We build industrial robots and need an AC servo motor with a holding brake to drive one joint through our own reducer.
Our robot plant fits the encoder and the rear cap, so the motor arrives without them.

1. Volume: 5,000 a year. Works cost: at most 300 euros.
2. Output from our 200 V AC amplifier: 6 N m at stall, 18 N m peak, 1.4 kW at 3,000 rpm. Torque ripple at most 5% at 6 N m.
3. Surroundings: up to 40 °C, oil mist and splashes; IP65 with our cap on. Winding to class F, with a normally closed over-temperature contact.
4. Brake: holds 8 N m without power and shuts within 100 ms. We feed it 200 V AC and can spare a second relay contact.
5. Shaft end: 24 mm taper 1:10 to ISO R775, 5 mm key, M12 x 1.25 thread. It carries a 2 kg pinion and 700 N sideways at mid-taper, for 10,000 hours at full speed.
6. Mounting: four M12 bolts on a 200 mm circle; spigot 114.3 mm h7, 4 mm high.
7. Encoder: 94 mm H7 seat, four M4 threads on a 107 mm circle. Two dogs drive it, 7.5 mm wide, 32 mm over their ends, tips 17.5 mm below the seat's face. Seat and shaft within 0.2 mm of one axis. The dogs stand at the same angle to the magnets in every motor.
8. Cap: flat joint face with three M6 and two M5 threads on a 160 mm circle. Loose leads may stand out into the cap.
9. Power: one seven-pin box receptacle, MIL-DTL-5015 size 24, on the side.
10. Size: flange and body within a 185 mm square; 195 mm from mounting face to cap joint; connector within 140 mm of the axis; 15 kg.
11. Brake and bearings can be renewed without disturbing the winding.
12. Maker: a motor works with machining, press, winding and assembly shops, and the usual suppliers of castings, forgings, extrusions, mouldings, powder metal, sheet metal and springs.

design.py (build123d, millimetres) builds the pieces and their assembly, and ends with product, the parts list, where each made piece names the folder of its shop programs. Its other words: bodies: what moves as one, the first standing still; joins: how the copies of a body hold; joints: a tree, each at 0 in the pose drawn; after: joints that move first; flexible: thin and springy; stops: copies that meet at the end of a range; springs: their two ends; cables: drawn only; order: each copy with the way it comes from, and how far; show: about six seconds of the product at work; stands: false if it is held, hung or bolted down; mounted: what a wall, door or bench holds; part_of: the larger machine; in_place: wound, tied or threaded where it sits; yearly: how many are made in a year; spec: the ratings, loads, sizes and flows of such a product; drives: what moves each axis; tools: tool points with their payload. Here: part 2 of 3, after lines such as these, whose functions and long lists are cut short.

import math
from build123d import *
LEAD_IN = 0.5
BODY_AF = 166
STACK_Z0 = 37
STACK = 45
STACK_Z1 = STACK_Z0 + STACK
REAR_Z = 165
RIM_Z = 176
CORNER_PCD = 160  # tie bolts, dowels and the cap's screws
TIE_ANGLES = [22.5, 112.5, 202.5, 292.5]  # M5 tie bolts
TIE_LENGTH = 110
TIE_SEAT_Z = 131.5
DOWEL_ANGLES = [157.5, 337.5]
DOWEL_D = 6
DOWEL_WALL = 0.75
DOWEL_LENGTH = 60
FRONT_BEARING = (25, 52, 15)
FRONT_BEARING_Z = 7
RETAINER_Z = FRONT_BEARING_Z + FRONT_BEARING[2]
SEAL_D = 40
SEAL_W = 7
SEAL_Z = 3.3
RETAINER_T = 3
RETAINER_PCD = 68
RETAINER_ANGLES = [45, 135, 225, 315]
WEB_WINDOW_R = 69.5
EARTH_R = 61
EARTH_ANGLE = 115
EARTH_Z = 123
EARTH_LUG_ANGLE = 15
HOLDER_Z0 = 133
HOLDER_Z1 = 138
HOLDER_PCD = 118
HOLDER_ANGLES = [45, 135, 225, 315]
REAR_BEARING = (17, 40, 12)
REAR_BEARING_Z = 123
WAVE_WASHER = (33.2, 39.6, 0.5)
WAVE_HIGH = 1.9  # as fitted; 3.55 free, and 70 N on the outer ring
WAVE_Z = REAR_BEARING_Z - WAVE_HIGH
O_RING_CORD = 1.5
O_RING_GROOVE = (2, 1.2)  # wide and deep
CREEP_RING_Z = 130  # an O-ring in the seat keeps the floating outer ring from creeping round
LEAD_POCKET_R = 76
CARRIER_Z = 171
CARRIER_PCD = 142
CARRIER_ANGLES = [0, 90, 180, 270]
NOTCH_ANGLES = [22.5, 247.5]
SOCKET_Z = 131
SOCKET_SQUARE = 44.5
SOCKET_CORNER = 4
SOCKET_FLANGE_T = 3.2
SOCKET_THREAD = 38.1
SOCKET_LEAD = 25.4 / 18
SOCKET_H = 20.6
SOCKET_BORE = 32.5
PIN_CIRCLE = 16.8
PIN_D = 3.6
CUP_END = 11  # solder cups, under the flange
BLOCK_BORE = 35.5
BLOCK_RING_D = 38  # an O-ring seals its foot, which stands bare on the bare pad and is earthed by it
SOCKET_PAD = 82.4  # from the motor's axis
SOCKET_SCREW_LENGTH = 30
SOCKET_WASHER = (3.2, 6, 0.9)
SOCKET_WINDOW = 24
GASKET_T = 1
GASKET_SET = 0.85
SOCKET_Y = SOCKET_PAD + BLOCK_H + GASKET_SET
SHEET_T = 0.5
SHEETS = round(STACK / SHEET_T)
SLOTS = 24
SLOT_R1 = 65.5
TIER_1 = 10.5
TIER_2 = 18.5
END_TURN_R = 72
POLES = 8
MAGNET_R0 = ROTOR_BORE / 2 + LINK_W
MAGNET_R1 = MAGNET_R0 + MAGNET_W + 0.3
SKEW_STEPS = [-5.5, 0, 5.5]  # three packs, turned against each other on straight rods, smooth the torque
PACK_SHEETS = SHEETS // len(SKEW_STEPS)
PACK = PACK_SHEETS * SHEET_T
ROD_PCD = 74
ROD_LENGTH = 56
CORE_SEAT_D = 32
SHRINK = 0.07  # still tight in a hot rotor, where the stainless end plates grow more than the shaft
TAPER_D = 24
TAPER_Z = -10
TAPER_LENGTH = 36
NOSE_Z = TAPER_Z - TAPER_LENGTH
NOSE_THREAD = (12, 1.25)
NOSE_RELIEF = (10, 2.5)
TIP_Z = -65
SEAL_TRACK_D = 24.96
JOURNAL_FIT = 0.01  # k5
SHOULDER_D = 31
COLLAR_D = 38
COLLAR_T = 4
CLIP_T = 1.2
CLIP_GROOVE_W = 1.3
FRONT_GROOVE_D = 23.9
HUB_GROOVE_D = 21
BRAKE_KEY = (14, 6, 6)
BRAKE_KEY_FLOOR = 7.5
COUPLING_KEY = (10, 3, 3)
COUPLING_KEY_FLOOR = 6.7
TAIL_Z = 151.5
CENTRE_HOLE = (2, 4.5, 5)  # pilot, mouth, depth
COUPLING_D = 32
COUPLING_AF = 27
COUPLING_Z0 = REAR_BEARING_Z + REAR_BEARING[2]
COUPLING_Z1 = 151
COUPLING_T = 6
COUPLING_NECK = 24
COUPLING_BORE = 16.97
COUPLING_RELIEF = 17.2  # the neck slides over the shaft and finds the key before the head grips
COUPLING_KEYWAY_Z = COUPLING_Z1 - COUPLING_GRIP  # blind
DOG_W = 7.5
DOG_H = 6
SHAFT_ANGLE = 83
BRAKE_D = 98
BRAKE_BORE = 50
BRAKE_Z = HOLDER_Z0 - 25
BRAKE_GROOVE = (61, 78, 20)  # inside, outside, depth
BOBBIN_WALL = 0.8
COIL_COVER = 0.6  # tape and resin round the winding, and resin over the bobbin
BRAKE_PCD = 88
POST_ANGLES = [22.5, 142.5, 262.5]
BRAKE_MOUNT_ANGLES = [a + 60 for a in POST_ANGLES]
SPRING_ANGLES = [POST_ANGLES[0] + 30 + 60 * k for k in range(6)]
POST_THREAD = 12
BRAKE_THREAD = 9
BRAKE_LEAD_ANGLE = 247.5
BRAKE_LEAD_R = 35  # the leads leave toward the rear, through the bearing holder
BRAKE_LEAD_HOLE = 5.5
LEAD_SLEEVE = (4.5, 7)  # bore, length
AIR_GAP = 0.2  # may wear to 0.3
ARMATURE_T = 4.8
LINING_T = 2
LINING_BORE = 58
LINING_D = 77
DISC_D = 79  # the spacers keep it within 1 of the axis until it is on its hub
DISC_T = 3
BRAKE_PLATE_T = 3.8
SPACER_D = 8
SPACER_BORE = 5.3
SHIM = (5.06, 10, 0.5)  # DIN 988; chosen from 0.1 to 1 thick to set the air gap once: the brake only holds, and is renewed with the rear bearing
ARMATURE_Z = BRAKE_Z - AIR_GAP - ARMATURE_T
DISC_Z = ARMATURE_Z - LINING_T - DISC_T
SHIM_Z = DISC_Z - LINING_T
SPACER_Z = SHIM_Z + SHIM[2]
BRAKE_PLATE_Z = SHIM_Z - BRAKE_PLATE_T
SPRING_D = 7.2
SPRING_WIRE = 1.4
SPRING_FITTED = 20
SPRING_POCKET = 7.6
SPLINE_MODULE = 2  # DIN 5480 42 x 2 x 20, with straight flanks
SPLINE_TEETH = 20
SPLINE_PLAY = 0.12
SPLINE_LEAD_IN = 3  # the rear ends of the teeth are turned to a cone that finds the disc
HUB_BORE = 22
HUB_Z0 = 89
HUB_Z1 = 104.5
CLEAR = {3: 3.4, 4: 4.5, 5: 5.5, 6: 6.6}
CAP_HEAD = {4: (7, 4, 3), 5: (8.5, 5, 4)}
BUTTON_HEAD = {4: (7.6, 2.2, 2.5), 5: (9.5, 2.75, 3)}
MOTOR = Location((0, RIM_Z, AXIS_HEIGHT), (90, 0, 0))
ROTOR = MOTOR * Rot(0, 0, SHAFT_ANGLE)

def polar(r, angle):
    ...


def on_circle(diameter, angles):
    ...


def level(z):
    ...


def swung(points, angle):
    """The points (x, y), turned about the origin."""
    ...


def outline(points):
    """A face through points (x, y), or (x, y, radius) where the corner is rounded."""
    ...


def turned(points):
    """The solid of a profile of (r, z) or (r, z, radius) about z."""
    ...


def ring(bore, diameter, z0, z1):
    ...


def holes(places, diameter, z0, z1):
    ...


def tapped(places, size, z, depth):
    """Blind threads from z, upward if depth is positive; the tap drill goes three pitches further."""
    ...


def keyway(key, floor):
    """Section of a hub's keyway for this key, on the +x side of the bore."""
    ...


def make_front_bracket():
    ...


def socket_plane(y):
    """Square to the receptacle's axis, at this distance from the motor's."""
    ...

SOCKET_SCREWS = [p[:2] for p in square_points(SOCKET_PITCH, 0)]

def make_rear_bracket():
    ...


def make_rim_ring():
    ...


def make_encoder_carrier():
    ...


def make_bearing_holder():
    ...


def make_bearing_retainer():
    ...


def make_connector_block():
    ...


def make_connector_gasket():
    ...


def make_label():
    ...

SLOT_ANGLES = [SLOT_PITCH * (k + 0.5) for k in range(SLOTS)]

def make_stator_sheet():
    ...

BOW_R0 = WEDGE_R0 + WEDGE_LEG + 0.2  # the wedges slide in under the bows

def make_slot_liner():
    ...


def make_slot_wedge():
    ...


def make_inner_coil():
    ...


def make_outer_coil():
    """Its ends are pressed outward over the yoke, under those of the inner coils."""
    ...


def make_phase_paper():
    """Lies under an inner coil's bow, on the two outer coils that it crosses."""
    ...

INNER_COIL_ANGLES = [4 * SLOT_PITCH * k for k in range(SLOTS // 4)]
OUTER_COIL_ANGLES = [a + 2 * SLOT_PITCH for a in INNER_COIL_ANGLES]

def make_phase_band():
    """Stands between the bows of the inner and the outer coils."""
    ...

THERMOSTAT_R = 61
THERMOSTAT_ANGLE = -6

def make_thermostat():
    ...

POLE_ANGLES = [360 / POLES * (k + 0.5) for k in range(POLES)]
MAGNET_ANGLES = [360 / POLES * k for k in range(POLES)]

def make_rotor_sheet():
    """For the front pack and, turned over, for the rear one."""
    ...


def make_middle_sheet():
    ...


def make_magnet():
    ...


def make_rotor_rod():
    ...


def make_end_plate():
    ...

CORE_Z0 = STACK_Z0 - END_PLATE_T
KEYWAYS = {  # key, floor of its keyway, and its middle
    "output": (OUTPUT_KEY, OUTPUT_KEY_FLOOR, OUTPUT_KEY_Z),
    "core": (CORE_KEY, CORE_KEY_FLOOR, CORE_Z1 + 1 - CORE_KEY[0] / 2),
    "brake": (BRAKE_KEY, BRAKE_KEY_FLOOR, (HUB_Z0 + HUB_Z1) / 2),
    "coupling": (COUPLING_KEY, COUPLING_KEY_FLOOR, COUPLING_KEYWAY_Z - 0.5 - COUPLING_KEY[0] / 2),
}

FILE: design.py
FRONT_JOURNAL = FRONT_BEARING[0] + JOURNAL_FIT
REAR_JOURNAL = REAR_BEARING[0] + JOURNAL_FIT
HUB_SEAT = HUB_BORE - 0.04


def shaft_front():
    """(r, z) from the threaded nose to the collar, without the grooves."""
    nose_r, small_r = NOSE_THREAD[0] / 2, (TAPER_D - TAPER_LENGTH / 10) / 2
    return [(nose_r - 1, TIP_Z), (nose_r, TIP_Z + 1), (nose_r, NOSE_Z), (small_r, NOSE_Z), (TAPER_D / 2, TAPER_Z), (SEAL_TRACK_D / 2, TAPER_Z + 1.5),
            (SEAL_TRACK_D / 2, FRONT_BEARING_Z - 1), (FRONT_JOURNAL / 2, FRONT_BEARING_Z - 0.5), (FRONT_JOURNAL / 2, RETAINER_Z), (SHOULDER_D / 2, RETAINER_Z),
            (SHOULDER_D / 2, CORE_Z0 - COLLAR_T), (COLLAR_D / 2 - LEAD_IN, CORE_Z0 - COLLAR_T), (COLLAR_D / 2, CORE_Z0 - COLLAR_T + LEAD_IN), (COLLAR_D / 2, CORE_Z0)]


def shaft_rear():
    """(r, z) from the tail to the collar, without the groove."""
    seat_r = (CORE_SEAT_D + SHRINK) / 2
    return [(REAR_JOURNAL / 2 - 0.3, TAIL_Z), (REAR_JOURNAL / 2, TAIL_Z - 0.5), (REAR_JOURNAL / 2, REAR_BEARING_Z), (HUB_SEAT / 2 - 0.3, REAR_BEARING_Z), (HUB_SEAT / 2, REAR_BEARING_Z - 0.5),
            (HUB_SEAT / 2, HUB_Z0), (seat_r - 0.4, HUB_Z0), (seat_r, HUB_Z0 - 1), (seat_r, CORE_Z0), (COLLAR_D / 2, CORE_Z0)]


def make_shaft():
    pilot, mouth, depth = CENTRE_HOLE
    cone = (mouth - pilot) / 2 / math.tan(math.radians(30))
    with BuildPart() as shaft:
        add(turned([(0, TIP_Z), *shaft_front(), *shaft_rear()[-2::-1], (0, TAIL_Z)]))
        # thread relief and the two circlip grooves, DIN 471
        add(ring(NOSE_RELIEF[0], COLLAR_D, NOSE_Z - NOSE_RELIEF[1], NOSE_Z), mode=Mode.SUBTRACT)
        add(ring(FRONT_GROOVE_D, COLLAR_D, FRONT_BEARING_Z - CLIP_GROOVE_W, FRONT_BEARING_Z), mode=Mode.SUBTRACT)
        add(ring(HUB_GROOVE_D, COLLAR_D, HUB_Z1, HUB_Z1 + CLIP_GROOVE_W), mode=Mode.SUBTRACT)
        for z, inward in ((TIP_Z, 1), (TAIL_Z, -1)):
            add(turned([(0, z), (mouth / 2, z), (pilot / 2, z + inward * cone), (pilot / 2, z + inward * depth), (0, z + inward * depth)]), mode=Mode.SUBTRACT)
        # keyways, DIN 6885
        for (length, width, height), floor, z in KEYWAYS.values():
            with BuildSketch(Plane.YZ.offset(floor)):
                with Locations((0, z)):
                    SlotOverall(length, width, rotation=90)
            extrude(amount=height, mode=Mode.SUBTRACT)
    return shaft.part


def coupling_outline():
    with BuildSketch() as sketch:
        Circle(COUPLING_D / 2)
        Rectangle(2 * COUPLING_D, COUPLING_AF, mode=Mode.INTERSECT)
    return sketch.face()


def dog_outlines():
    with BuildSketch() as sketch:
        Circle(COUPLING_D / 2)
        Rectangle(2 * COUPLING_D, DOG_W, mode=Mode.INTERSECT)
        Rectangle(COUPLING_BORE + 1, COUPLING_D, mode=Mode.SUBTRACT)
    return sketch.sketch


def make_coupling():
    with BuildPart() as coupling:
        with BuildSketch(level(COUPLING_Z0)):
            Circle(COUPLING_NECK / 2)
        extrude(amount=COUPLING_Z1 - COUPLING_Z0)
        with BuildSketch(level(COUPLING_Z1)):
            add(coupling_outline())
        extrude(amount=-COUPLING_T)
        with BuildSketch(level(COUPLING_Z1)):
            add(dog_outlines())
        extrude(amount=DOG_H)
        add(holes([(0, 0)], COUPLING_BORE, COUPLING_Z0, COUPLING_Z1), mode=Mode.SUBTRACT)
        with BuildSketch(level(COUPLING_Z0)):
            Circle(COUPLING_RELIEF / 2)
            add(keyway(COUPLING_KEY, COUPLING_KEY_FLOOR))
        extrude(amount=COUPLING_KEYWAY_Z - COUPLING_Z0, mode=Mode.SUBTRACT)
    return coupling.part


# ---------------------------------------------------------------- brake

BRAKE_BODY_D = BRAKE_D - 0.16
SPRING_DEPTH = SPRING_FITTED - AIR_GAP
BOBBIN_Z = (BRAKE_Z + COIL_COVER, BRAKE_Z + BRAKE_GROOVE[2])
BOBBIN_R = (BRAKE_GROOVE[0] / 2 + 0.1, BRAKE_GROOVE[1] / 2 - 0.1)
BOBBIN_DRAFT = 0.15  # of its bore, from each end to the middle
BOBBIN_FLANGE = 1.2  # where the mould parts; it thins to the wall at both sides
BOBBIN_CORE_D = 2 * (BOBBIN_R[0] + BOBBIN_DRAFT + BOBBIN_WALL)


def make_brake_body():
    r, (groove_in, groove_out, groove_depth) = BRAKE_BODY_D / 2, BRAKE_GROOVE
    with BuildPart() as body:
        add(turned([(BRAKE_BORE / 2, BRAKE_Z), (r, BRAKE_Z), (r, HOLDER_Z0 - LEAD_IN), (r - LEAD_IN, HOLDER_Z0), (BRAKE_BORE / 2, HOLDER_Z0)]))
        add(ring(groove_in, groove_out, BRAKE_Z, BRAKE_Z + groove_depth), mode=Mode.SUBTRACT)
        add(holes(on_circle(BRAKE_PCD, SPRING_ANGLES), SPRING_POCKET, BRAKE_Z, BRAKE_Z + SPRING_DEPTH), mode=Mode.SUBTRACT)
        add(tapped(on_circle(BRAKE_PCD, POST_ANGLES), 5, BRAKE_Z, POST_THREAD), mode=Mode.SUBTRACT)
        add(tapped(on_circle(BRAKE_PCD, BRAKE_MOUNT_ANGLES), 5, HOLDER_Z0, -BRAKE_THREAD), mode=Mode.SUBTRACT)
        add(holes([polar(BRAKE_LEAD_R, BRAKE_LEAD_ANGLE)], BRAKE_LEAD_HOLE, BRAKE_Z + groove_depth, HOLDER_Z0), mode=Mode.SUBTRACT)
    return body.part


def make_coil_bobbin():
    """Its lead hole lies on the x axis."""
    (z0, z1), (bore, rim) = BOBBIN_Z, BOBBIN_R
    with BuildPart() as bobbin:
        with BuildSketch(Plane.XZ):
            for z, way in ((z0, 1), (z1, -1)):
                section = [(-rim - 1, 0), (rim + 1, 0), (rim + 1, BOBBIN_WALL), (0, BOBBIN_FLANGE), (-rim - 1, BOBBIN_WALL)]
                add(outline([(x, z + way * t) for x, t in section][::way]))
        extrude(amount=rim + 1, both=True)
        add(holes([(0, 0)], 2 * rim, z0, z1), mode=Mode.INTERSECT)
        add(holes([(0, 0)], BOBBIN_CORE_D, z0, z1))
        fillet(bobbin.edges().filter_by(GeomType.ELLIPSE).filter_by(lambda e: math.hypot(*tuple(e @ 0.5)[:2]) < rim - 1), BOBBIN_WALL / 2)
        add(turned([(0, z0), (bore + BOBBIN_DRAFT, z0), (bore, (z0 + z1) / 2), (bore + BOBBIN_DRAFT, z1), (0, z1)]), mode=Mode.SUBTRACT)
        add(holes([(BRAKE_LEAD_R, 0)], BRAKE_LEAD_HOLE, z1 - BOBBIN_FLANGE, z1), mode=Mode.SUBTRACT)
    return bobbin.part


def make_brake_coil():
    """116 mm2, of which the wires take 109 when laid square."""
    with BuildPart() as coil:
        add(ring(BOBBIN_CORE_D, BRAKE_GROOVE[1] - 2 * COIL_COVER, BOBBIN_Z[0] + BOBBIN_FLANGE, BOBBIN_Z[1] - BOBBIN_FLANGE))
        fillet(coil.edges().filter_by(GeomType.CIRCLE), BOBBIN_WALL / 2)
    return coil.part


def make_lead_sleeve():
    with BuildPart() as sleeve:
        add(ring(LEAD_SLEEVE[0], BRAKE_LEAD_HOLE - 0.04, 0, LEAD_SLEEVE[1]))
    return sleeve.part


def post_notches(width):
    """Open slots at the rim, round the three posts: (from, to) of each."""
    return [(polar(BRAKE_PCD / 2, a), polar(BRAKE_D / 2 + width / 2, a)) for a in POST_ANGLES]


def notched_ring(width, thickness):
    with BuildPart() as plate:
        with BuildSketch():
            Circle(BRAKE_D / 2)
            Circle(BRAKE_BORE / 2, mode=Mode.SUBTRACT)
            for inner, outer in post_notches(width):
                SlotArc(Edge.make_line(inner, outer), width, mode=Mode.SUBTRACT)
        extrude(amount=thickness)
    return plate.part


ARMATURE_NOTCH = SPACER_D + 0.15
SPLINE_R = SPLINE_MODULE * SPLINE_TEETH / 2
HUB_ROOT_R, HUB_TIP_R = SPLINE_R - 0.65 * SPLINE_MODULE, SPLINE_R + 0.4 * SPLINE_MODULE
DISC_TIP_R, DISC_ROOT_R = SPLINE_R - 0.5 * SPLINE_MODULE, SPLINE_R + 0.6 * SPLINE_MODULE


def spline_points(r0, r1, play=0):
    """Teeth from r0 out to r1, thinner by play."""
    slope, half = math.tan(math.radians(30 - 90 / SPLINE_TEETH)), math.pi * SPLINE_MODULE / 4 - play / 2
    tooth = [(r, side * (half - (r - SPLINE_R) * slope)) for r, side in ((r0, -1), (r1, -1), (r1, 1), (r0, 1))]
    return [p for k in range(SPLINE_TEETH) for p in swung(tooth, 360 / SPLINE_TEETH * k)]


def make_armature():
    return notched_ring(ARMATURE_NOTCH, ARMATURE_T)


def make_brake_plate():
    return notched_ring(CLEAR[5], BRAKE_PLATE_T)


def make_brake_disc():
    with BuildPart() as disc:
        with BuildSketch():
            Circle(DISC_D / 2)
            add(outline(spline_points(DISC_TIP_R, DISC_ROOT_R)), mode=Mode.SUBTRACT)
        extrude(amount=DISC_T)
    return disc.part


def lining_ring(thickness):
    slope = thickness * math.tan(math.radians(3))
    return turned([(LINING_BORE / 2, 0), (LINING_D / 2, 0), (LINING_D / 2 - slope, thickness), (LINING_BORE / 2 + slope, thickness)])


def make_brake_lining():
    with BuildPart() as lining:
        add(lining_ring(LINING_T))
    return lining.part


def hub_bore():
    with BuildSketch() as bore:
        Circle(HUB_BORE / 2 + 0.01)
        add(keyway(BRAKE_KEY, BRAKE_KEY_FLOOR))
    return bore.face()


def hub_outline():
    with BuildSketch() as teeth:
        add(outline(spline_points(HUB_ROOT_R, HUB_TIP_R, SPLINE_PLAY)))
        fillet(teeth.vertices(), 0.3)
    return teeth.face()


HUB_H = HUB_Z1 - HUB_Z0
HUB_CONE = [(HUB_TIP_R - SPLINE_LEAD_IN, HUB_H), (HUB_TIP_R + 0.5, HUB_H - SPLINE_LEAD_IN - 0.5)]


def make_brake_hub():
    with BuildPart() as hub:
        with BuildSketch():
            add(hub_outline())
            add(hub_bore(), mode=Mode.SUBTRACT)
        extrude(amount=HUB_H)
        add(turned([*HUB_CONE, (HUB_CONE[1][0], HUB_H)]), mode=Mode.SUBTRACT)
    return hub.part


def make_brake_spacer():
    with BuildPart() as spacer:
        add(ring(SPACER_BORE, SPACER_D, 0, BRAKE_Z - SPACER_Z))
    return spacer.part


def make_gap_shim():
    with BuildPart() as shim:
        add(ring(SHIM[0], SHIM[1], 0, SHIM[2]))
    return shim.part


def make_brake_spring():
    with BuildPart() as spring:
        add(ring(SPRING_D - 2 * SPRING_WIRE, SPRING_D, 0, SPRING_FITTED))
    return spring.part


# ---------------------------------------------------------------- bought parts

def socket_screw(size, length, button=False):
    across, high, key = (BUTTON_HEAD if button else CAP_HEAD)[size]
    r, tip = size / 2, 0.12 * size
    crown = [(across / 2, 0.15 * high), (0.42 * across, 0.55 * high), (0.62 * key, high)] if button else [(across / 2, 0.9 * high), (0.45 * across, high)]
    with BuildPart() as screw:
        add(turned([(0, -length), (r - tip, -length), (r, tip - length), (r, 0), (across / 2, 0), *crown, (0, high)]))
        with BuildSketch(level(high)):
            RegularPolygon(key / 2, 6, major_radius=False)
        extrude(amount=-0.55 * high, mode=Mode.SUBTRACT)
    return screw.part


def make_receptacle_screw():
    with BuildPart() as screw:
        add(turned([(0, -SOCKET_SCREW_LENGTH), (1.15, -SOCKET_SCREW_LENGTH), (1.5, 0.35 - SOCKET_SCREW_LENGTH), (1.5, 0), (2.8, 0), (2.8, 2.4, 1.3), (0, 2.4)]))
        with BuildSketch(level(2.4)):
            Rectangle(3, 0.7)
            Rectangle(0.7, 3)
        extrude(amount=-1.4, mode=Mode.SUBTRACT)
    return screw.part


def make_receptacle_washer():
    """Its teeth bite into the shell and the screw's head; drawn pressed flat."""
    bore, outside, thickness = SOCKET_WASHER
    with BuildPart() as washer:
        with BuildSketch():
            Circle(outside / 2)
            Circle(bore / 2, mode=Mode.SUBTRACT)
            with PolarLocations(outside / 2, 9):
                Rectangle(1.4, 0.4, mode=Mode.SUBTRACT)
        extrude(amount=thickness)
    return washer.part


def make_dowel():
    """Drawn as it sits in its holes; free, it is 0.4 larger."""
    with BuildPart() as dowel:
        Cylinder(DOWEL_D / 2, DOWEL_LENGTH, align=(Align.CENTER, Align.CENTER, Align.MIN))
        chamfer(dowel.edges().filter_by(GeomType.CIRCLE), 0.5)
        add(holes([(0, 0)], DOWEL_D - 2 * DOWEL_WALL, 0, DOWEL_LENGTH), mode=Mode.SUBTRACT)
        Box(DOWEL_D, DOWEL_WALL, DOWEL_LENGTH, align=(Align.MIN, Align.CENTER, Align.MIN), mode=Mode.SUBTRACT)
    return dowel.part


def o_ring(bore):
    with BuildPart() as seal:
        Torus((bore + O_RING_CORD) / 2, O_RING_CORD / 2)
    return seal.part


def ball_track(bearing, play=0):
    """The ring of balls is drawn as one torus"""
    bore, outside, width = bearing
    return Solid.make_torus((bore + outside) / 4, 0.14 * (outside - bore) + play, level(width / 2))


def inner_ring(bearing):
    bore, outside, width = bearing
    with BuildPart() as race:
        add(ring(bore, bore + 0.32 * (outside - bore), 0, width))
        chamfer(race.edges().filter_by(GeomType.CIRCLE).group_by(SortBy.RADIUS)[0], 0.6)
        add(ball_track(bearing, 0.03), mode=Mode.SUBTRACT)
    return race.part


def outer_ring(bearing):
    """With the balls and the two sunken seals."""
    bore, outside, width = bearing
    r0, r1, r2 = (bore + 0.32 * (outside - bore)) / 2 + 0.3, (outside - 0.24 * (outside - bore)) / 2, outside / 2
    with BuildPart() as race:
        add(turned([(r0, 0.4), (r1, 0.4), (r1, 0), (r2, 0, 0.6), (r2, width, 0.6), (r1, width), (r1, width - 0.4), (r0, width - 0.4)]))
        add(ball_track(bearing))
    return race.part


def make_wave_washer():
    bore, outside, thickness = WAVE_WASHER
    wave = (WAVE_HIGH - thickness) / 2
    rims = [Edge.make_spline([(*polar(d / 2, a), wave + wave * math.cos(math.radians(3 * a))) for a in range(0, 360, 10)], periodic=True) for d in (bore, outside)]
    with BuildPart() as washer:
        extrude(Face.make_surface_from_curves(*rims), amount=thickness, dir=(0, 0, 1))
    return washer.part


def make_lip_seal():
    """The air side lies on z = 0; the lips are drawn as they sit on the shaft."""
    r, outside = SEAL_TRACK_D / 2, SEAL_D / 2
    with BuildPart() as seal:
        add(turned([(outside - 0.5, 0), (outside, 0.7), (outside, SEAL_W - 0.7), (outside - 0.5, SEAL_W), (outside - 2, SEAL_W), (outside - 2, 2), (r + 2.1, 2), (r + 1.8, 3),
                    (r + 2.9, 4.6), (r + 2.1, 6.6), (r + 1.6, 6.6), (r, 5), (r + 1.4, 2), (r, 0.7), (r, 0.3), (r + 1.5, 0)]))
    return seal.part


def circlip(groove, lug, back, gap):
    inner = groove / 2
    with BuildPart() as clip:
        with BuildSketch():
            with Locations((0, 0.2 * back)):
                Circle(inner + 0.8 * back)
            with Locations((0, -0.6 * inner)):
                Rectangle(gap + 8, inner + lug, align=(Align.CENTER, Align.MAX))
            Circle(inner + lug, mode=Mode.INTERSECT)
            Circle(inner, mode=Mode.SUBTRACT)
            Rectangle(gap, 2 * groove, align=(Align.CENTER, Align.MAX), mode=Mode.SUBTRACT)
            with Locations([(side * (gap / 2 + 2), -inner - lug / 2 + 0.4) for side in (-1, 1)]):
                Circle(1, mode=Mode.SUBTRACT)
        extrude(amount=CLIP_T)
    return clip.part


def parallel_key(length, width, height):
    with BuildPart() as key:
        with BuildSketch():
            SlotOverall(length, width)
        extrude(amount=height)
        chamfer([e for f in key.faces().filter_by(Plane.XY) for e in f.edges()], 0.3)
    return key.part


NUT = (18, 10.8, 14.4)  # across, height of the hexagon, and with its insert
WASHER = (13, 24, 2.5)


def make_shaft_nut():
    across, high, top = NUT
    with BuildPart() as nut:
        with BuildSketch():
            RegularPolygon(across / 2, 6, major_radius=False)
        extrude(amount=high)
        add(turned([(NOSE_THREAD[0] / 2, 0), (across / 2, 0), (across / 2 + 2, 1.2), (across / 2 + 2, high - 1.2), (across / 2, high), (NOSE_THREAD[0] / 2, high)]), mode=Mode.INTERSECT)
        add(turned([(NOSE_THREAD[0] / 2, high), (8.45, high), (8.45, top - 1.2), (7.2, top), (NOSE_THREAD[0] / 2, top)]))
    return nut.part


def make_shaft_washer():
    with BuildPart() as washer:
        add(ring(WASHER[0], WASHER[1], 0, WASHER[2]))
    return washer.part


INSERT_Z = (-6, 8)
PINS = {"U": polar(PIN_CIRCLE / 2, 60), "V": (0, 0), "W": polar(PIN_CIRCLE / 2, 120), "earth": polar(PIN_CIRCLE / 2, 180),
        "brake 1": polar(PIN_CIRCLE / 2, 240), "brake 2": polar(PIN_CIRCLE / 2, 300), "brake off": polar(PIN_CIRCLE / 2, 0)}


def make_receptacle_shell():
    crest, root, top = SOCKET_THREAD / 2, SOCKET_THREAD / 2 - 0.8, SOCKET_FLANGE_T + SOCKET_H
    first = top - 2 - 12 * SOCKET_LEAD  # the thread is drawn as twelve rings
    thread = [(r, first + (k + part) * SOCKET_LEAD) for k in range(12) for r, part in ((root, 0.1), (crest, 0.45), (crest, 0.55), (root, 0.9))]
    with BuildPart() as shell:
        with BuildSketch():
            RectangleRounded(SOCKET_SQUARE - 0.4, SOCKET_SQUARE - 0.4, SOCKET_CORNER)
            with Locations(SOCKET_SCREWS):
                Circle(1.85, mode=Mode.SUBTRACT)
        extrude(amount=SOCKET_FLANGE_T)
        add(turned([(0, INSERT_Z[0]), (BLOCK_BORE / 2 - 0.5, INSERT_Z[0]), (BLOCK_BORE / 2 - 0.5, 1), (root, 1), *thread, (root, top), (0, top)]))
        add(holes([(0, 0)], SOCKET_BORE, INSERT_Z[0], top), mode=Mode.SUBTRACT)
        with BuildSketch(level(INSERT_Z[1])):  # polarising key
            with Locations((0, SOCKET_BORE / 2)):
                Rectangle(3.2, 3)
        extrude(amount=top - INSERT_Z[1] - 2)
    return shell.part


def make_receptacle_insert():
    with BuildPart() as insert:
        add(holes([(0, 0)], SOCKET_BORE, *INSERT_Z))
        add(holes(PINS.values(), PIN_D, *INSERT_Z), mode=Mode.SUBTRACT)
    return insert.part


def make_receptacle_pin():
    r, top = PIN_D / 2, SOCKET_H
    with BuildPart() as pin:
        add(turned([(0, 4 - CUP_END), (r - 0.4, 4 - CUP_END), (r - 0.4, -CUP_END), (r, -CUP_END), (r, top, r - 0.3), (0, top)]))
    return pin.part


TERMINAL_T = 0.8
TERMINAL_END = 12


def make_earth_terminal():
    with BuildPart() as terminal:
        with BuildSketch():
            Circle(4.25)
            Rectangle(7.6, 3.4, align=(Align.MIN, Align.CENTER))
            Circle(2.15, mode=Mode.SUBTRACT)
        extrude(amount=TERMINAL_T)
        with BuildSketch(Plane.YZ.offset(7)):
            with Locations((0, 2)):
                Circle(2)
                Circle(1.3, mode=Mode.SUBTRACT)
        extrude(amount=TERMINAL_END - 7)
    return terminal.part


LOCK_WASHER = (4.6, 7.6, 0.9)


def make_earth_washer():
    """Split, and drawn pressed flat."""
    with BuildPart() as washer:
        add(ring(LOCK_WASHER[0], LOCK_WASHER[1], 0, LOCK_WASHER[2]))
        Box(LOCK_WASHER[1], 0.3, 4 * LOCK_WASHER[2], align=(Align.MAX, Align.CENTER, Align.CENTER), mode=Mode.SUBTRACT)
    return washer.part


GROMMET = (8.7, 11.3)  # sunk in the two lead pockets that are used


def make_rim_grommet():
    with BuildPart() as grommet:
        add(ring(*GROMMET, 0, CARRIER_Z - REAR_Z))
    return grommet.part


WINDOW_GROMMET = (21, 7, 28, 1.5)  # bore, length, flange across and thick


def make_window_grommet():
    bore, length, flange, thick = WINDOW_GROMMET
    with BuildPart() as grommet:
        add(turned([(bore / 2, -length, 0.6), (SOCKET_WINDOW / 2, -length), (SOCKET_WINDOW / 2, 0), (flange / 2, 0), (flange / 2, thick, 0.6), (bore / 2, thick, 1)]))
    return grommet.part


CAP_LENGTH = 23
CAP_SKIRT = (9.6, 10)
CAP_NOSE = 6.6
BARREL = (2.4, 4.2, 12, 20)  # bore, outside, from and to


def make_crimp_cap():
    """Closed-end splice; its mouth lies on z = 0."""
    r, nose, skirt = CAP_SKIRT[0] / 2, CAP_NOSE / 2, CAP_SKIRT[1]
    with BuildPart() as cap:
        add(turned([(r - 0.6, 0), (r, 0), (r, skirt - 1, 1), (nose, skirt + 1), (nose - 0.3, skirt + 4), (nose, skirt + 7), (nose, CAP_LENGTH, 1.5), (0, CAP_LENGTH),
                    (0, BARREL[3]), (BARREL[1] / 2, BARREL[3]), (BARREL[1] / 2, BARREL[2]), (r - 0.6, skirt - 2)]))
    return cap.part


def make_crimp_barrel():
    with BuildPart() as barrel:
        add(ring(*BARREL))
    return barrel.part


RECTIFIER = (9.6, 42)


def make_rectifier():
    r, length = RECTIFIER[0] / 2, RECTIFIER[1]
    with BuildPart() as rectifier:
        add(turned([(0, 0), (2.8, 0), (r - 0.6, 9, 8), (r, length / 2, 30), (r, length - 9, 8), (2.4, length), (0, length)]))
    return rectifier.part


# ---------------------------------------------------------------- places and leads

def on_axis(z, angle=0, frame=MOTOR):
    return frame * Location((0, 0, z), (0, 0, angle))


def at_points(places, z, flipped=False, frame=MOTOR):
    return [frame * Location((x, y, z), (180 if flipped else 0, 0, 0)) for x, y in places]


def on_socket(y, place=(0, 0)):
    return MOTOR * socket_plane(y).location * Location(place)


def key_in(name):
    key, floor, z = KEYWAYS[name]
    return ROTOR * Plane((floor, 0, z), x_dir=(0, 0, 1), z_dir=(1, 0, 0)).location * parallel_key(*key)


def in_pack(pack, z, angle=0):
    """At z in one of the rotor's three packs, counted from the front."""
    return on_axis(STACK_Z0 + pack * PACK + z, SKEW_STEPS[pack] + angle, ROTOR)


def beyond_stack(z, angles):
    """At z beyond the rear end of the stack, then turned over at the front end."""
    return [on_axis(STACK_Z1 + z, a) for a in angles] + [on_axis(STACK_Z0 - z, a) * Rot(180, 0, 0) for a in angles]


def pointing(start, toward):
    return MOTOR * Plane(start, z_dir=Vector(toward) - Vector(start)).location


def world(point):
    return [round(v, 2) for v in (MOTOR * Location(tuple(point))).position]


def round_at(r, angle, z):
    return (*polar(r, angle), z)


def along(start, toward, distance, aside=(0, 0, 0)):
    return tuple(Vector(start) + (Vector(toward) - Vector(start)).normalized() * distance + Vector(aside))


def pin_end(name, below=0):
    x, y = PINS[name]
    return (x, SOCKET_Y - CUP_END - below, SOCKET_Z - y)


def lead(diameter, finish, *points):
    """A lead on the frame, running smoothly through points in the motor's coordinates."""
    spots = [Vector(world(p)) for p in points]
    chords = [(b - a).normalized() for a, b in zip(spots, spots[1:])]
    ways = [chords[0], *((a + b).normalized() for a, b in zip(chords, chords[1:])), chords[-1]]
    return {"d": diameter, "finish": finish, "through": [["frame", list(p), [round(v, 3) for v in w]] for p, w in zip(spots, ways)]}


# Crimp caps and the sleeved rectifier: mouth, and a point toward the far end
CAPS = [((-43, 58, 189), (-64, 49.5, 190)), ((-55.5, 9.5, 190), (-55.5, 2, 168)), ((-54.5, -5, 190), (-55.6, -29, 191)), ((-28.5, -64.5, 241), (-52, -72, 252))]

RECTIFIER_ENDS = ((-37, 56.5, 186.5), (4, 58.5, 185))
EARTH = MOTOR * Location(round_at(EARTH_R, EARTH_ANGLE, EARTH_Z), (180, 0, 0)) * Rot(0, 0, -EARTH_LUG_ANGLE)
COIL_TOP = STACK_Z1 + TIER_2

if __name__ == "__main__":
    stator_sheet, rotor_sheet, middle_sheet = make_stator_sheet(), make_rotor_sheet(), make_middle_sheet()
    liner, wedge, paper, band = make_slot_liner(), make_slot_wedge(), make_phase_paper(), make_phase_band()
    inner_coil, outer_coil, magnet, rod, end_plate = make_inner_coil(), make_outer_coil(), make_magnet(), make_rotor_rod(), make_end_plate()
    lining, spacer, spring, dowel = make_brake_lining(), make_brake_spacer(), make_brake_spring(), make_dowel()
    pin, receptacle_screw, receptacle_washer = make_receptacle_pin(), make_receptacle_screw(), make_receptacle_washer()
    cap, barrel, shim, grommet = make_crimp_cap(), make_crimp_barrel(), make_gap_shim(), make_rim_grommet()
    tie_bolt, carrier_screw, holder_screw = socket_screw(5, TIE_LENGTH), socket_screw(4, 20), socket_screw(5, 16)
    retainer_screw, brake_screw, plate_screw = socket_screw(4, 10, button=True), socket_screw(5, 12, button=True), socket_screw(5, 25, button=True)
    rotor_sheets = [in_pack(0, k * SHEET_T) for k in range(PACK_SHEETS)] + [in_pack(2, (k + 1) * SHEET_T) * Rot(180, 0, 0) for k in range(PACK_SHEETS)]
    assembly = Compound(children=[
        MOTOR * make_front_bracket(),  # Front bracket-1
        MOTOR * make_rear_bracket(),  # Rear bracket-1
        MOTOR * make_rim_ring(),  # Rim ring-1
        MOTOR * make_encoder_carrier(),  # Encoder carrier-1
        MOTOR * make_bearing_holder(),  # Bearing holder-1
        *[on_axis(STACK_Z0 + k * SHEET_T) * stator_sheet for k in range(SHEETS)],  # Stator sheet
        *[on_axis(STACK_Z0, a) * liner for a in SLOT_ANGLES],  # Slot liner
        *[on_axis(STACK_Z0, a) * wedge for a in SLOT_ANGLES],  # Slot wedge
        *[on_axis(STACK_Z0, a) * outer_coil for a in OUTER_COIL_ANGLES],  # Outer coil
        *[on_axis(STACK_Z0, a) * inner_coil for a in INNER_COIL_ANGLES],  # Inner coil
        *[p * paper for p in beyond_stack(TIER_1, INNER_COIL_ANGLES)],  # Phase paper
        *[p * band for p in beyond_stack(0, [0])],  # Phase band
        on_axis(COIL_TOP, THERMOSTAT_ANGLE) * Pos(THERMOSTAT_R, 0) * make_thermostat(),  # Thermostat-1
        *[on_axis(STACK_Z0 - (DOWEL_LENGTH - STACK) / 2, a) * Pos(CORNER_PCD / 2, 0) * dowel for a in DOWEL_ANGLES],  # Dowel
        *[p * tie_bolt for p in at_points(on_circle(CORNER_PCD, TIE_ANGLES), TIE_SEAT_Z)],  # Tie bolt
        on_axis(FRONT_BEARING_Z) * outer_ring(FRONT_BEARING),  # Front bearing outer ring-1
        on_axis(FRONT_BEARING_Z) * inner_ring(FRONT_BEARING),  # Front bearing inner ring-1
        on_axis(RETAINER_Z) * make_bearing_retainer(),  # Bearing retainer-1
        *[p * retainer_screw for p in at_points(on_circle(RETAINER_PCD, RETAINER_ANGLES), RETAINER_Z + RETAINER_T)],  # Retainer screw
        on_axis(SEAL_Z) * Rot(180, 0, 0) * make_lip_seal(),  # Lip seal-1
        ROTOR * make_shaft(),  # Shaft-1
        *[on_axis(z, frame=ROTOR) * end_plate for z in (CORE_Z0, STACK_Z1)],  # End plate
        *[p * rotor_sheet for p in rotor_sheets],  # Rotor sheet
        *[in_pack(1, k * SHEET_T) * middle_sheet for k in range(PACK_SHEETS)],  # Middle sheet
        *[in_pack(k, PACK / 2, a) * Pos((MAGNET_R0 + MAGNET_R1) / 2, 0) * magnet for k in range(len(SKEW_STEPS)) for a in MAGNET_ANGLES],  # Magnet
        *[p * rod for p in at_points(on_circle(ROD_PCD, POLE_ANGLES), STACK_Z0 - (ROD_LENGTH - STACK) / 2, frame=ROTOR)],  # Rotor rod
        on_axis(FRONT_BEARING_Z - CLIP_T, frame=ROTOR) * circlip(FRONT_GROOVE_D, 4.4, 3, 4.2),  # Bearing circlip-1
        key_in("output"),  # Output key-1
        key_in("core"),  # Core key-1
        key_in("coupling"),  # Coupling key-1
        on_axis(NOSE_Z - WASHER[2], frame=ROTOR) * make_shaft_washer(),  # Shaft washer-1
        on_axis(NOSE_Z - WASHER[2], frame=ROTOR) * Rot(180, 0, 0) * make_shaft_nut(),  # Shaft nut-1
        key_in("brake"),  # Brake key-1
        on_axis(HUB_Z0, frame=ROTOR) * make_brake_hub(),  # Brake hub-1
        on_axis(HUB_Z1, frame=ROTOR) * circlip(HUB_GROOVE_D, 4.2, 2.8, 3.6),  # Hub circlip-1
        MOTOR * make_brake_body(),  # Brake body-1
        on_axis(0, BRAKE_LEAD_ANGLE) * make_coil_bobbin(),  # Coil bobbin-1
        MOTOR * make_brake_coil(),  # Brake coil-1
        on_axis(BOBBIN_Z[1] - BOBBIN_WALL, BRAKE_LEAD_ANGLE) * Pos(BRAKE_LEAD_R, 0) * make_lead_sleeve(),  # Lead sleeve-1
        *[p * spring for p in at_points(on_circle(BRAKE_PCD, SPRING_ANGLES), BRAKE_Z - AIR_GAP)],  # Brake spring
        on_axis(ARMATURE_Z) * make_armature(),  # Armature-1
        on_axis(DISC_Z, frame=ROTOR) * make_brake_disc(),  # Brake disc-1
        *[p * lining for p in (on_axis(DISC_Z + DISC_T, frame=ROTOR), on_axis(DISC_Z, frame=ROTOR) * Rot(180, 0, 0))],  # Brake lining
        *[p * spacer for p in at_points(on_circle(BRAKE_PCD, POST_ANGLES), SPACER_Z)],  # Brake spacer
        *[p * shim for p in at_points(on_circle(BRAKE_PCD, POST_ANGLES), SHIM_Z)],  # Gap shim
        on_axis(BRAKE_PLATE_Z) * make_brake_plate(),  # Brake plate-1
        *[p * plate_screw for p in at_points(on_circle(BRAKE_PCD, POST_ANGLES), BRAKE_PLATE_Z, flipped=True)],  # Plate screw
        *[p * brake_screw for p in at_points(on_circle(BRAKE_PCD, BRAKE_MOUNT_ANGLES), HOLDER_Z1)],  # Brake screw
        *[p * holder_screw for p in at_points(on_circle(HOLDER_PCD, HOLDER_ANGLES), HOLDER_Z1)],  # Holder screw
        on_axis(WAVE_Z) * make_wave_washer(),  # Wave washer-1
        on_axis(REAR_BEARING_Z) * outer_ring(REAR_BEARING),  # Rear bearing outer ring-1
        on_axis(REAR_BEARING_Z) * inner_ring(REAR_BEARING),  # Rear bearing inner ring-1
        on_axis(CREEP_RING_Z) * o_ring(REAR_BEARING[1]),  # Bearing O-ring-1
        ROTOR * make_coupling(),  # Coupling-1
        *[p * carrier_screw for p in at_points(on_circle(CARRIER_PCD, CARRIER_ANGLES), RIM_Z)],  # Carrier screw
        on_socket(SOCKET_PAD) * make_window_grommet(),  # Window grommet-1
        on_socket(SOCKET_PAD + O_RING_GROOVE[1] / 2) * o_ring(BLOCK_RING_D),  # Block O-ring-1
        on_socket(SOCKET_PAD) * make_connector_block(),  # Connector block-1
        on_socket(SOCKET_Y - (GASKET_T + GASKET_SET) / 2) * make_connector_gasket(),  # Connector gasket-1
        on_socket(SOCKET_Y) * make_receptacle_shell(),  # Receptacle shell-1
        on_socket(SOCKET_Y) * make_receptacle_insert(),  # Receptacle insert-1
        *[on_socket(SOCKET_Y, p) * pin for p in PINS.values()],  # Receptacle pin
        *[on_socket(SOCKET_Y + SOCKET_FLANGE_T, p) * receptacle_washer for p in SOCKET_SCREWS],  # Receptacle washer
        *[on_socket(SOCKET_Y + SOCKET_FLANGE_T + SOCKET_WASHER[2], p) * receptacle_screw for p in SOCKET_SCREWS],  # Receptacle screw
        EARTH * make_earth_terminal(),  # Earth terminal-1
        EARTH * Pos(0, 0, TERMINAL_T) * make_earth_washer(),  # Earth washer-1
        EARTH * Pos(0, 0, TERMINAL_T + LOCK_WASHER[2]) * socket_screw(4, 10),  # Earth screw-1
        *[p * grommet for p in at_points(on_circle(2 * LEAD_POCKET_R, NOTCH_ANGLES), REAR_Z)],  # Rim grommet
        on_socket(BODY_AF / 2, (0, SOCKET_Z - STACK_Z0 - STACK / 2)) * make_label(),  # Label-1
        pointing(*RECTIFIER_ENDS) * make_rectifier(),  # Brake rectifier-1
        *[pointing(*ends) * cap for ends in CAPS],  # Crimp cap
        *[pointing(*ends) * barrel for ends in CAPS],  # Crimp barrel
    ])


def copies(name, count, first=1):
    return [f"{name}-{k}" for k in range(first, count + 1)]


def made(folder, material, finish, **more):
    return {"folder": folder, "material": material, "finish": finish, **more}


def put(names, way, travel):
    return {"put": [names] if isinstance(names, str) else names, "from": way, "travel": travel}


def across(angle):
    """The way out from the motor's axis at this angle."""
    x, z = polar(1, angle)
    return [round(x, 4), 0, round(z, 4)]


def stacked(sheets):
    return [put(sheet, REAR, 60) for sheet in sheets]


def bonded(sheets):
    return [[a, b, "glue"] for a, b in zip(sheets, sheets[1:])]


STATOR_SHEETS = copies("Stator sheet", SHEETS)
PACKS = [copies("Rotor sheet", PACK_SHEETS), copies("Middle sheet", PACK_SHEETS), copies("Rotor sheet", 2 * PACK_SHEETS, PACK_SHEETS + 1)]
PACK_MAGNETS = [copies("Magnet", POLES * (k + 1), POLES * k + 1) for k in range(len(PACKS))]
ROTOR_SHEETS = [sheet for pack in PACKS for sheet in pack]
KEYS = [f"{name.capitalize()} key-1" for name in KEYWAYS]
FRONT, REAR, UP = [0, 1, 0], [0, -1, 0], [0, 0, 1]
KEY_WAY = across(SHAFT_ANGLE)
BLACK = "#1b1a1f paint"
RECEPTACLE = "box-mount receptacle MS3102A24-10P, 7 pins, 500 V 46 A, conductive black plating"
SPLICE = "closed-end crimp splice CE2, nylon cap with tinned copper barrel"
COIL = "enamelled copper wire 1.25 mm class F, 38 turns"  # the wire is bought and wound in; each coil is drawn as one bundle
YELLOW, GREEN, WHITE, SLEEVING = "#c9bd2e plastic", "#c4dc96 plastic", "#e6e6dc plastic", "#d9b36c plastic"
COILS = [f"{'Outer' if k % 2 else 'Inner'} coil-{k // 2 + 1}" for k in range(SLOTS // 2)]  # every 30 degrees


def coil_of(slot):
    """The coil that lies in this slot, counted from 0."""
    return COILS[(slot // 2 + 1 if slot % 2 == 0 else (slot - 1) // 2) % len(COILS)]


def wedges_of(tier):
    return [f"Slot wedge-{slot + 1}" for slot in range(SLOTS) if coil_of(slot).startswith(tier)]


def on_coil(angle, shift=0):
    """A point on top of the rear end turn of the coil whose middle is at this angle."""
    if angle % 60:
        return round_at((SLOT_R1 + 1 + END_TURN_R) / 2, angle + shift, COIL_TOP - 0.5)
    return round_at((BOW_R0 + SLOT_R1) / 2, angle + shift, COIL_TOP)


def link(start, end, layer):
    """The winding wire in its glass sleeve, from one coil to the next, laced in layers on top of the end turns."""
    z = LINK_Z + layer * LINK_D
    lift = [round_at(math.hypot(*on_coil(angle)[:2]), angle + shift, z - 0.3) for angle, shift in ((start, 13), (end, -21))]
    bow = [round_at(LINK_R, angle, z) for angle in range(start + 25, end - 30, 10)]
    return lead(LINK_D, SLEEVING, on_coil(start, 4), lift[0], *bow, lift[1], on_coil(end, -12))


def hairpin(r0, r1, angle, z, way):
    """A service loop's half turn from r0 to r1, which begins at this angle and bulges toward way (1: anticlockwise)."""
    middle, radius = (r0 + r1) / 2, (r0 - r1) / 2
    return swung_up([(middle + radius * math.cos(t), way * abs(radius) * math.sin(t)) for t in (k * math.pi / 4 for k in range(5))], angle, z)


def swung_up(points, angle, z):
    return [(x, y, z) for x, y in swung(points, angle)]


def mirrored(points):
    return [(-x, y, z) for x, y, z in points]


def in_cap(number, depth, aside=(0, 0, 0)):
    return along(*CAPS[number - 1], depth, aside)


def in_lug(distance):
    """On the axis of the earth terminal's barrel."""
    return tuple(Vector(round_at(EARTH_R, EARTH_ANGLE, EARTH_Z - 2)) + Vector(polar(distance, EARTH_LUG_ANGLE)))


def splice(number):
    """In a cap's barrel, where its leads are crimped together."""
    return in_cap(number, BARREL[2] + 3)


def brake_run(side):
    """From the rim's lead pocket over the bearing holder, and through its window and the sleeve into the coil."""
    run = [(74.5, 166), (72.5, 157), (66, 146), (56, 140.5), (BRAKE_LEAD_R + 7, 140), (BRAKE_LEAD_R + 2, 138), (BRAKE_LEAD_R, HOLDER_Z0), (BRAKE_LEAD_R, BOBBIN_Z[1] - 3)]
    return [(*swung([(r, side)], BRAKE_LEAD_ANGLE)[0], z) for r, z in run]


RECTIFIER_TAIL = (15, 65.5, 185.5)  # where the sleeve on its lead ends
SLEEVE_END = (-10, -62.8, 232)
LINK_D = 2.2
LINK_R = 65.8
LINK_Z = COIL_TOP + 2.3
PHASES = {"U": 60, "V": 90, "W": 120}  # the first coil of each; the others follow every 90 degrees
U_RUN = [pin_end("U"), pin_end("U", 10), (4.4, 74.5, 123), (7, 69, 118.5), (13, 66.5, 114), (23, 65.5, 112), round_at(71, 58, 111), *hairpin(71, 55, 44, 111, -1),
         round_at(55.5, 53, 108), on_coil(PHASES["U"], 3)]
LEADS = [
    # Phases and earth, 1.5 mm2. Their loops under the web let the receptacle be lifted 50 for soldering.
    lead(2.6, "red plastic", *U_RUN),
    lead(2.6, "white plastic", pin_end("V"), pin_end("V", 11), (0, 72.5, 127.5), (0.3, 67.5, 122), (2, 62, 118), (8, 57, 116), round_at(55.5, 68, 115.5), *hairpin(55, 71, 52, 115.5, -1),
         round_at(69.5, 60, 115), round_at(66.5, 70, 116), round_at(65, 80, 110.5), round_at(68, 87, 106), on_coil(PHASES["V"], 3)),
    lead(2.6, "black plastic", *mirrored(U_RUN)),
    lead(2.4, "green plastic", pin_end("earth"), pin_end("earth", 12), (-8.2, 71, 129), (-6, 65, 125.3), (0, 62, 124.8), (9, 63.5, 124.5), round_at(69, 74, 123), *hairpin(70.5, 55.5, 64, 122, -1),
         round_at(56, 78, 121.5), round_at(59.5, 94, 121.5), in_lug(TERMINAL_END + 1), in_lug(TERMINAL_END - 3)),
    # series links and star point
    *[link(first + 90 * k, first + 90 * (k + 1), n) for n, first in enumerate(PHASES.values()) for k in range(3)],
    lead(LINK_D, SLEEVING, on_coil(330, 4), round_at(69.5, 343, LINK_Z), round_at(69, 358, LINK_Z), round_at(65.5, 8, LINK_Z - 0.3), on_coil(0, 16)),
    lead(LINK_D, SLEEVING, on_coil(0, 16), round_at(63, 24, LINK_Z - 0.3), round_at(67.5, 32, LINK_Z - 0.3), on_coil(30, 10)),
    # brake supply to the rectifier and its varistor, and the lead for its DC-side contact
    lead(1.6, "black plastic", pin_end("brake 1"), pin_end("brake 1", 12), (-7.5, 72, 138), (-10.5, 65.5, 143), (-12, 57, 160), (-13, 56, 173), (-13.5, 57.5, 183)),
    lead(1.6, "black plastic", pin_end("brake off"), pin_end("brake off", 12), (9.5, 72.5, 134), (12, 67, 141), (11.5, 58, 153), (2, 55, 166), (-6, 56, 175), (-8, 57.5, 183)),
    lead(1.6, GREEN, pin_end("brake 2"), pin_end("brake 2", 12), (7, 73, 139), (9.5, 68, 145), (11, 59, 157), (10, 55, 174), (13.5, 59.5, 180.5), (17, 65, 183), (15, 69.8, 186.5),
         (6, 71.5, 189), (-6.6, 73.2, 188.5), (-24, 69.3, 188.5), in_cap(1, -3, (0, 1.8, 0)), splice(1)),
    lead(4.4, "#b9b48a plastic", RECTIFIER_ENDS[1], (10.5, 60.3, 185), RECTIFIER_TAIL),
    lead(1.6, GREEN, RECTIFIER_TAIL, (13, 68, 186.3), (7.5, 69.3, 187), (-6.6, 71.2, 187.8), (-24, 67.4, 188), in_cap(1, -3, (0, 0.2, 1)), splice(1)),
    lead(2.4, "#c8661c plastic", RECTIFIER_ENDS[0], in_cap(1, 0, (0, -1.2, -1)), splice(1)),
    # rectifier to the two splices, and on to the brake coil
    lead(1.8, YELLOW, (-33, 54.5, 186), (-36.8, 49, 187), (-45, 35.5, 191), (-52.5, 18, 195.5), in_cap(2, 0, (1, 0.5, 0)), splice(2)),
    lead(1.8, YELLOW, (-35.5, 54.8, 185), (-36.2, 48, 183), (-34.5, 39, 184), (-36.7, 21.2, 186), (-45, 6, 189), in_cap(3, 0, (1.8, 0, 0)), splice(3)),
    lead(1.8, YELLOW, splice(3), in_cap(3, 0), (-50.5, 3, 191.5), (-49.5, 11.5, 191.5), (-56, 17.5, 191.5), (-64.5, 12, 191), (-66, -4, 186), (-58, -24.5, 184), (-48.5, -35, 183.5),
         (-31, -36.5, 186), (-22.5, -46.7, 186), (-25.5, -62, 184), (-27, -68.8, 175), *brake_run(1)),
    lead(1.8, YELLOW, splice(2), in_cap(2, 0, (-0.5, 0, 0)), (-58, 16.5, 197), (-62, 22, 193.5), (-63.8, 16, 187), (-61.6, -5.5, 183), (-56, -25.5, 181), (-47.5, -36.5, 181),
         (-34.5, -53.5, 183.5), (-30.8, -63.5, 182), (-29.8, -67.8, 174), *brake_run(-1)),
    # the thermostat's sleeved pair, parked in a cap with a loose tail
    lead(4.6, "#17161a plastic", (THERMOSTAT_R + 0.5, 1.8, COIL_TOP + 2.6), round_at(60.5, 10, 105.5), round_at(63, 20, 111), round_at(68, 31, 119), round_at(WEB_WINDOW_R, 37, 130), round_at(71.5, 31, 148), round_at(75.5, 24, 164),
         (69, 27.5, 177), (60, 18, 190), (40.5, 3, 200), (22, -14, 208), (12, -38.6, 216), (-0.3, -53.6, 226), SLEEVE_END),
    lead(1.8, WHITE, along(SLEEVE_END, (-10, 0, 232), 0.9), (-18, -63.8, 236), in_cap(4, 0, (0, 1, 0)), splice(4)),
    lead(1.8, WHITE, along(SLEEVE_END, (-10, 0, 232), -0.9), (-17, -66, 235.5), in_cap(4, 0, (0, -1, 0)), splice(4)),
    lead(1.6, "#b4d2b4 plastic", splice(4), in_cap(4, 0, (0, 0, 1)), (-20.5, -65.5, 234), (-23.5, -61.5, 229), (-30.5, -62, 231), (-32.5, -66.5, 236), (-39, -67.5, 238), (-43.7, -62, 234), (-39.4, -51.5, 228)),
]

product = {
    "name": "AC servo motor with holding brake",
    "yearly": 5000,
    "part_of": "industrial robot",
    "stands": False,
    "mounted": ["Front bracket-1"],
    "pieces": {
        "Front bracket": made("front_bracket", "aluminium A380", BLACK),
        "Rear bracket": made("rear_bracket", "aluminium A380", BLACK),
        "Rim ring": made("rim_ring", "aluminium A380", "#a2a39f aluminium"),
        "Encoder carrier": made("encoder_carrier", "aluminium A380", "#66676a aluminium"),
        "Bearing holder": made("bearing_holder", "aluminium A380", BLACK),
        "Connector block": made("connector_block", "aluminium A380", BLACK),
        "Connector gasket": made("connector_gasket", "rubber NBR", "black rubber"),
        "Label": made("label", "PET", "#e9e6cb plastic"),
        "Bearing retainer": made("bearing_retainer", "mild steel S235", "zinc steel"),
        "Stator sheet": made("stator_sheet", "electrical steel M400-50A", BLACK),  # only the edge is painted, on the finished stack
        # The next four are class F (155 C) laminate NMN: polyester film between two aramid papers
        "Slot liner": made("slot_liner", "PET", "white plastic"),
        "Slot wedge": made("slot_wedge", "PET", "#e3d6b0 plastic"),
        "Phase paper": made("phase_paper", "PET", "#e3d6b0 plastic"),
        "Phase band": made("phase_band", "PET", "#e3d6b0 plastic"),
        "Shaft": made("shaft", "steel C45", "bright steel"),
        "End plate": made("end_plate", "stainless steel 304", "stainless steel"),
        "Rotor sheet": made("rotor_sheet", "electrical steel M400-50A", "steel"),
        "Middle sheet": made("middle_sheet", "electrical steel M400-50A", "steel"),
        "Rotor rod": made("rotor_rod", "stainless steel 304", "stainless steel"),
        "Coupling": made("coupling", "sintered steel", "#cfc6bd steel"),
        "Brake body": made("brake_body", "mild steel S235", "blackened steel"),
        "Armature": made("armature", "mild steel S235", "steel"),
        "Brake plate": made("brake_plate", "mild steel S235", "steel"),
        "Brake disc": made("brake_disc", "steel C45", "steel"),
        "Brake lining": made("brake_lining", "bakelite", "#5b4632 plastic"),  # a phenolic friction compound
        "Brake hub": made("brake_hub", "sintered steel", "steel"),
        "Brake spacer": made("brake_spacer", "free-cutting steel 11SMnPb30", "zinc steel"),
        "Brake spring": made("brake_spring", "spring steel", "steel"),  # SiCr wire, set hot; 900 MPa as fitted
        "Coil bobbin": made("coil_bobbin", "PA6-GF30 V0", "black plastic"),
        "Outer coil": {"bought": COIL, "material": "copper", "finish": "copper", "grams": 106},
        "Inner coil": {"bought": COIL, "material": "copper", "finish": "copper", "grams": 102},
        "Brake coil": {"bought": "enamelled copper wire 0.212 mm class F, 1900 turns, taped and potted coil 205 ohm, 90 V DC 40 W", "material": "copper", "finish": "copper", "grams": 140},
        "Lead sleeve": {"bought": "silicone sleeve 4.5 x 0.5, 7 long, the grommet of the brake's leads", "material": "silicone", "finish": "white rubber", "grams": 0.1},
        "Magnet": {"bought": "ground ferrite magnet 14.8 x 27 x 11, Y40, Br 0.44 T, magnetised through its thickness", "material": "ferrite", "finish": "#3a3a3d plastic", "grams": 21.5},
        "Thermostat": {"bought": "bimetal winding thermostat 140 C, opens when hot, 250 V 2 A", "material": "steel", "finish": "white plastic", "grams": 2},
        "Brake rectifier": {"bought": "half-wave brake rectifier, 200 V AC to 90 V DC 1 A, with varistor and a lead for DC-side switching, in heat-shrink sleeve", "material": "plastic", "finish": "#5e4540 plastic", "grams": 5},
        "Crimp cap": {"bought": SPLICE, "material": "PA6", "finish": "#ecece8 plastic", "grams": 0.6},
        "Crimp barrel": {"bought": SPLICE, "material": "copper, tinned", "finish": "tin", "grams": 0.6},
        "Receptacle shell": {"bought": RECEPTACLE, "material": "aluminium", "finish": "#20221c aluminium", "grams": 34},
        "Receptacle insert": {"bought": RECEPTACLE, "material": "bakelite", "finish": "#24304a plastic", "grams": 15},
        "Receptacle pin": {"bought": RECEPTACLE, "material": "brass", "finish": "silver", "grams": 2.5},
        "Earth terminal": {"bought": "short-barrel earth lug, tinned copper, M4, 1.5 mm2", "material": "copper, tinned", "finish": "tin", "grams": 0.8},
        # Both bearings are the sealed kind for hot motors (2RS in FKM, polyurea grease for 150 C, C3 clearance), named by their size alone
        "Front bearing outer ring": {"bought": "BEARING 6205"},
        "Front bearing inner ring": {"bought": "BEARING 6205"},
        "Rear bearing outer ring": {"bought": "BEARING 6203", "finish": "#75705c steel", "inside": "black rubber"},
        "Rear bearing inner ring": {"bought": "BEARING 6203"},
        "Wave washer": {"bought": "wave spring washer for bearing 6203, 39.6 x 33.2 x 0.5, 70 N", "material": "spring steel", "finish": "bright steel", "grams": 1.4, "flexible": True},
        "Lip seal": {"bought": "rotary shaft seal 25 x 40 x 7, type AS, FKM", "material": "rubber FKM", "finish": "black rubber", "grams": 11.8},
        "Bearing O-ring": {"bought": "ORING 40x1.5", "material": "rubber FKM", "finish": "black rubber"},
        "Block O-ring": {"bought": "ORING 38x1.5", "material": "rubber FKM", "finish": "black rubber"},
        "Bearing circlip": {"bought": "shaft circlip DIN 471 25 x 1.2, groove 23.9 x 1.3", "material": "spring steel", "finish": "blackened spring steel", "grams": 1.8},
        "Hub circlip": {"bought": "shaft circlip DIN 471 22 x 1.2, groove 21 x 1.3", "material": "spring steel", "finish": "blackened spring steel", "grams": 1.5},
        "Output key": {"bought": "parallel key DIN6885 A 5 x 5 x 25, steel C45", "material": "steel C45", "finish": "bright steel", "grams": 4.7},
        "Brake key": {"bought": "parallel key DIN6885 A 6 x 6 x 14, steel C45", "material": "steel C45", "finish": "bright steel", "grams": 3.6},
        "Core key": {"bought": "parallel key DIN6885 A 6 x 6 x 14, steel C45", "material": "steel C45", "finish": "bright steel", "grams": 3.6},
        "Coupling key": {"bought": "parallel key DIN6885 A 3 x 3 x 10, steel C45", "material": "steel C45", "finish": "bright steel", "grams": 0.66},
        "Receptacle washer": {"bought": "serrated lock washer M3, DIN 6798 A, 3.2 x 6", "material": "spring steel", "finish": "blackened steel", "grams": 0.06},
        "Window grommet": {"bought": "push-in flanged grommet sleeve 24 x 21 x 7, silicone", "material": "silicone", "finish": "black rubber", "grams": 1.3},
        "Gap shim": {"bought": "shim ring 5 x 10 x 0.5, steel, DIN 988", "material": "steel strip, cold rolled", "finish": "steel", "grams": 0.23},
        "Earth washer": {"bought": "spring lock washer M4, DIN 127 B, 4.1 x 7.6 x 0.9", "material": "zinc steel", "finish": "zinc steel", "grams": 0.19},
        "Rim grommet": {"bought": "push-in grommet sleeve 11.3 x 8.7 x 6, nbr", "material": "rubber", "finish": "black rubber", "grams": 0.3},
        "Shaft washer": {"bought": "ISO7089 M12"},
        "Shaft nut": {"bought": "ISO10511 M12x1.25"},
        "Dowel": {"bought": "slotted spring pin ISO 13337 6 x 60, light duty, 18 kN", "material": "spring steel", "finish": "bright steel", "grams": 5.5},
        # Every screw but those that carry the earth (earth screw, receptacle screws) is set with thread-locking adhesive,
        # and the joints of brackets, stack and rim ring are closed with flange sealant; neither is listed as a join
        "Tie bolt": {"bought": "ISO4762 M5x110", "finish": "blackened steel"},
        "Carrier screw": {"bought": "ISO4762 M4x20", "finish": "blackened steel"},
        "Holder screw": {"bought": "ISO4762 M5x16", "finish": "blackened steel"},
        "Plate screw": {"bought": "ISO7380 M5x25", "finish": "blackened steel"},
        "Earth screw": {"bought": "ISO4762 M4x10"},
        "Retainer screw": {"bought": "ISO7380 M4x10", "finish": "blackened steel"},
        "Brake screw": {"bought": "ISO7380 M5x12", "finish": "blackened steel"},
        "Receptacle screw": {"bought": "ISO7045 M3x30", "finish": "#26272a zinc steel"},
    },
    "bodies": {
        "frame": ["Front bracket-1"],
        # The disc with its linings also floats along the splined hub by half the air gap
        "rotor": ["Shaft-1", *copies("End plate", 2), *ROTOR_SHEETS, *copies("Magnet", len(PACKS) * POLES), *copies("Rotor rod", POLES), *KEYS,
                  "Front bearing inner ring-1", "Rear bearing inner ring-1", "Bearing circlip-1", "Shaft washer-1", "Shaft nut-1",
                  "Brake hub-1", "Hub circlip-1", "Brake disc-1", *copies("Brake lining", 2), "Coupling-1"],
        "armature": ["Armature-1"],
    },
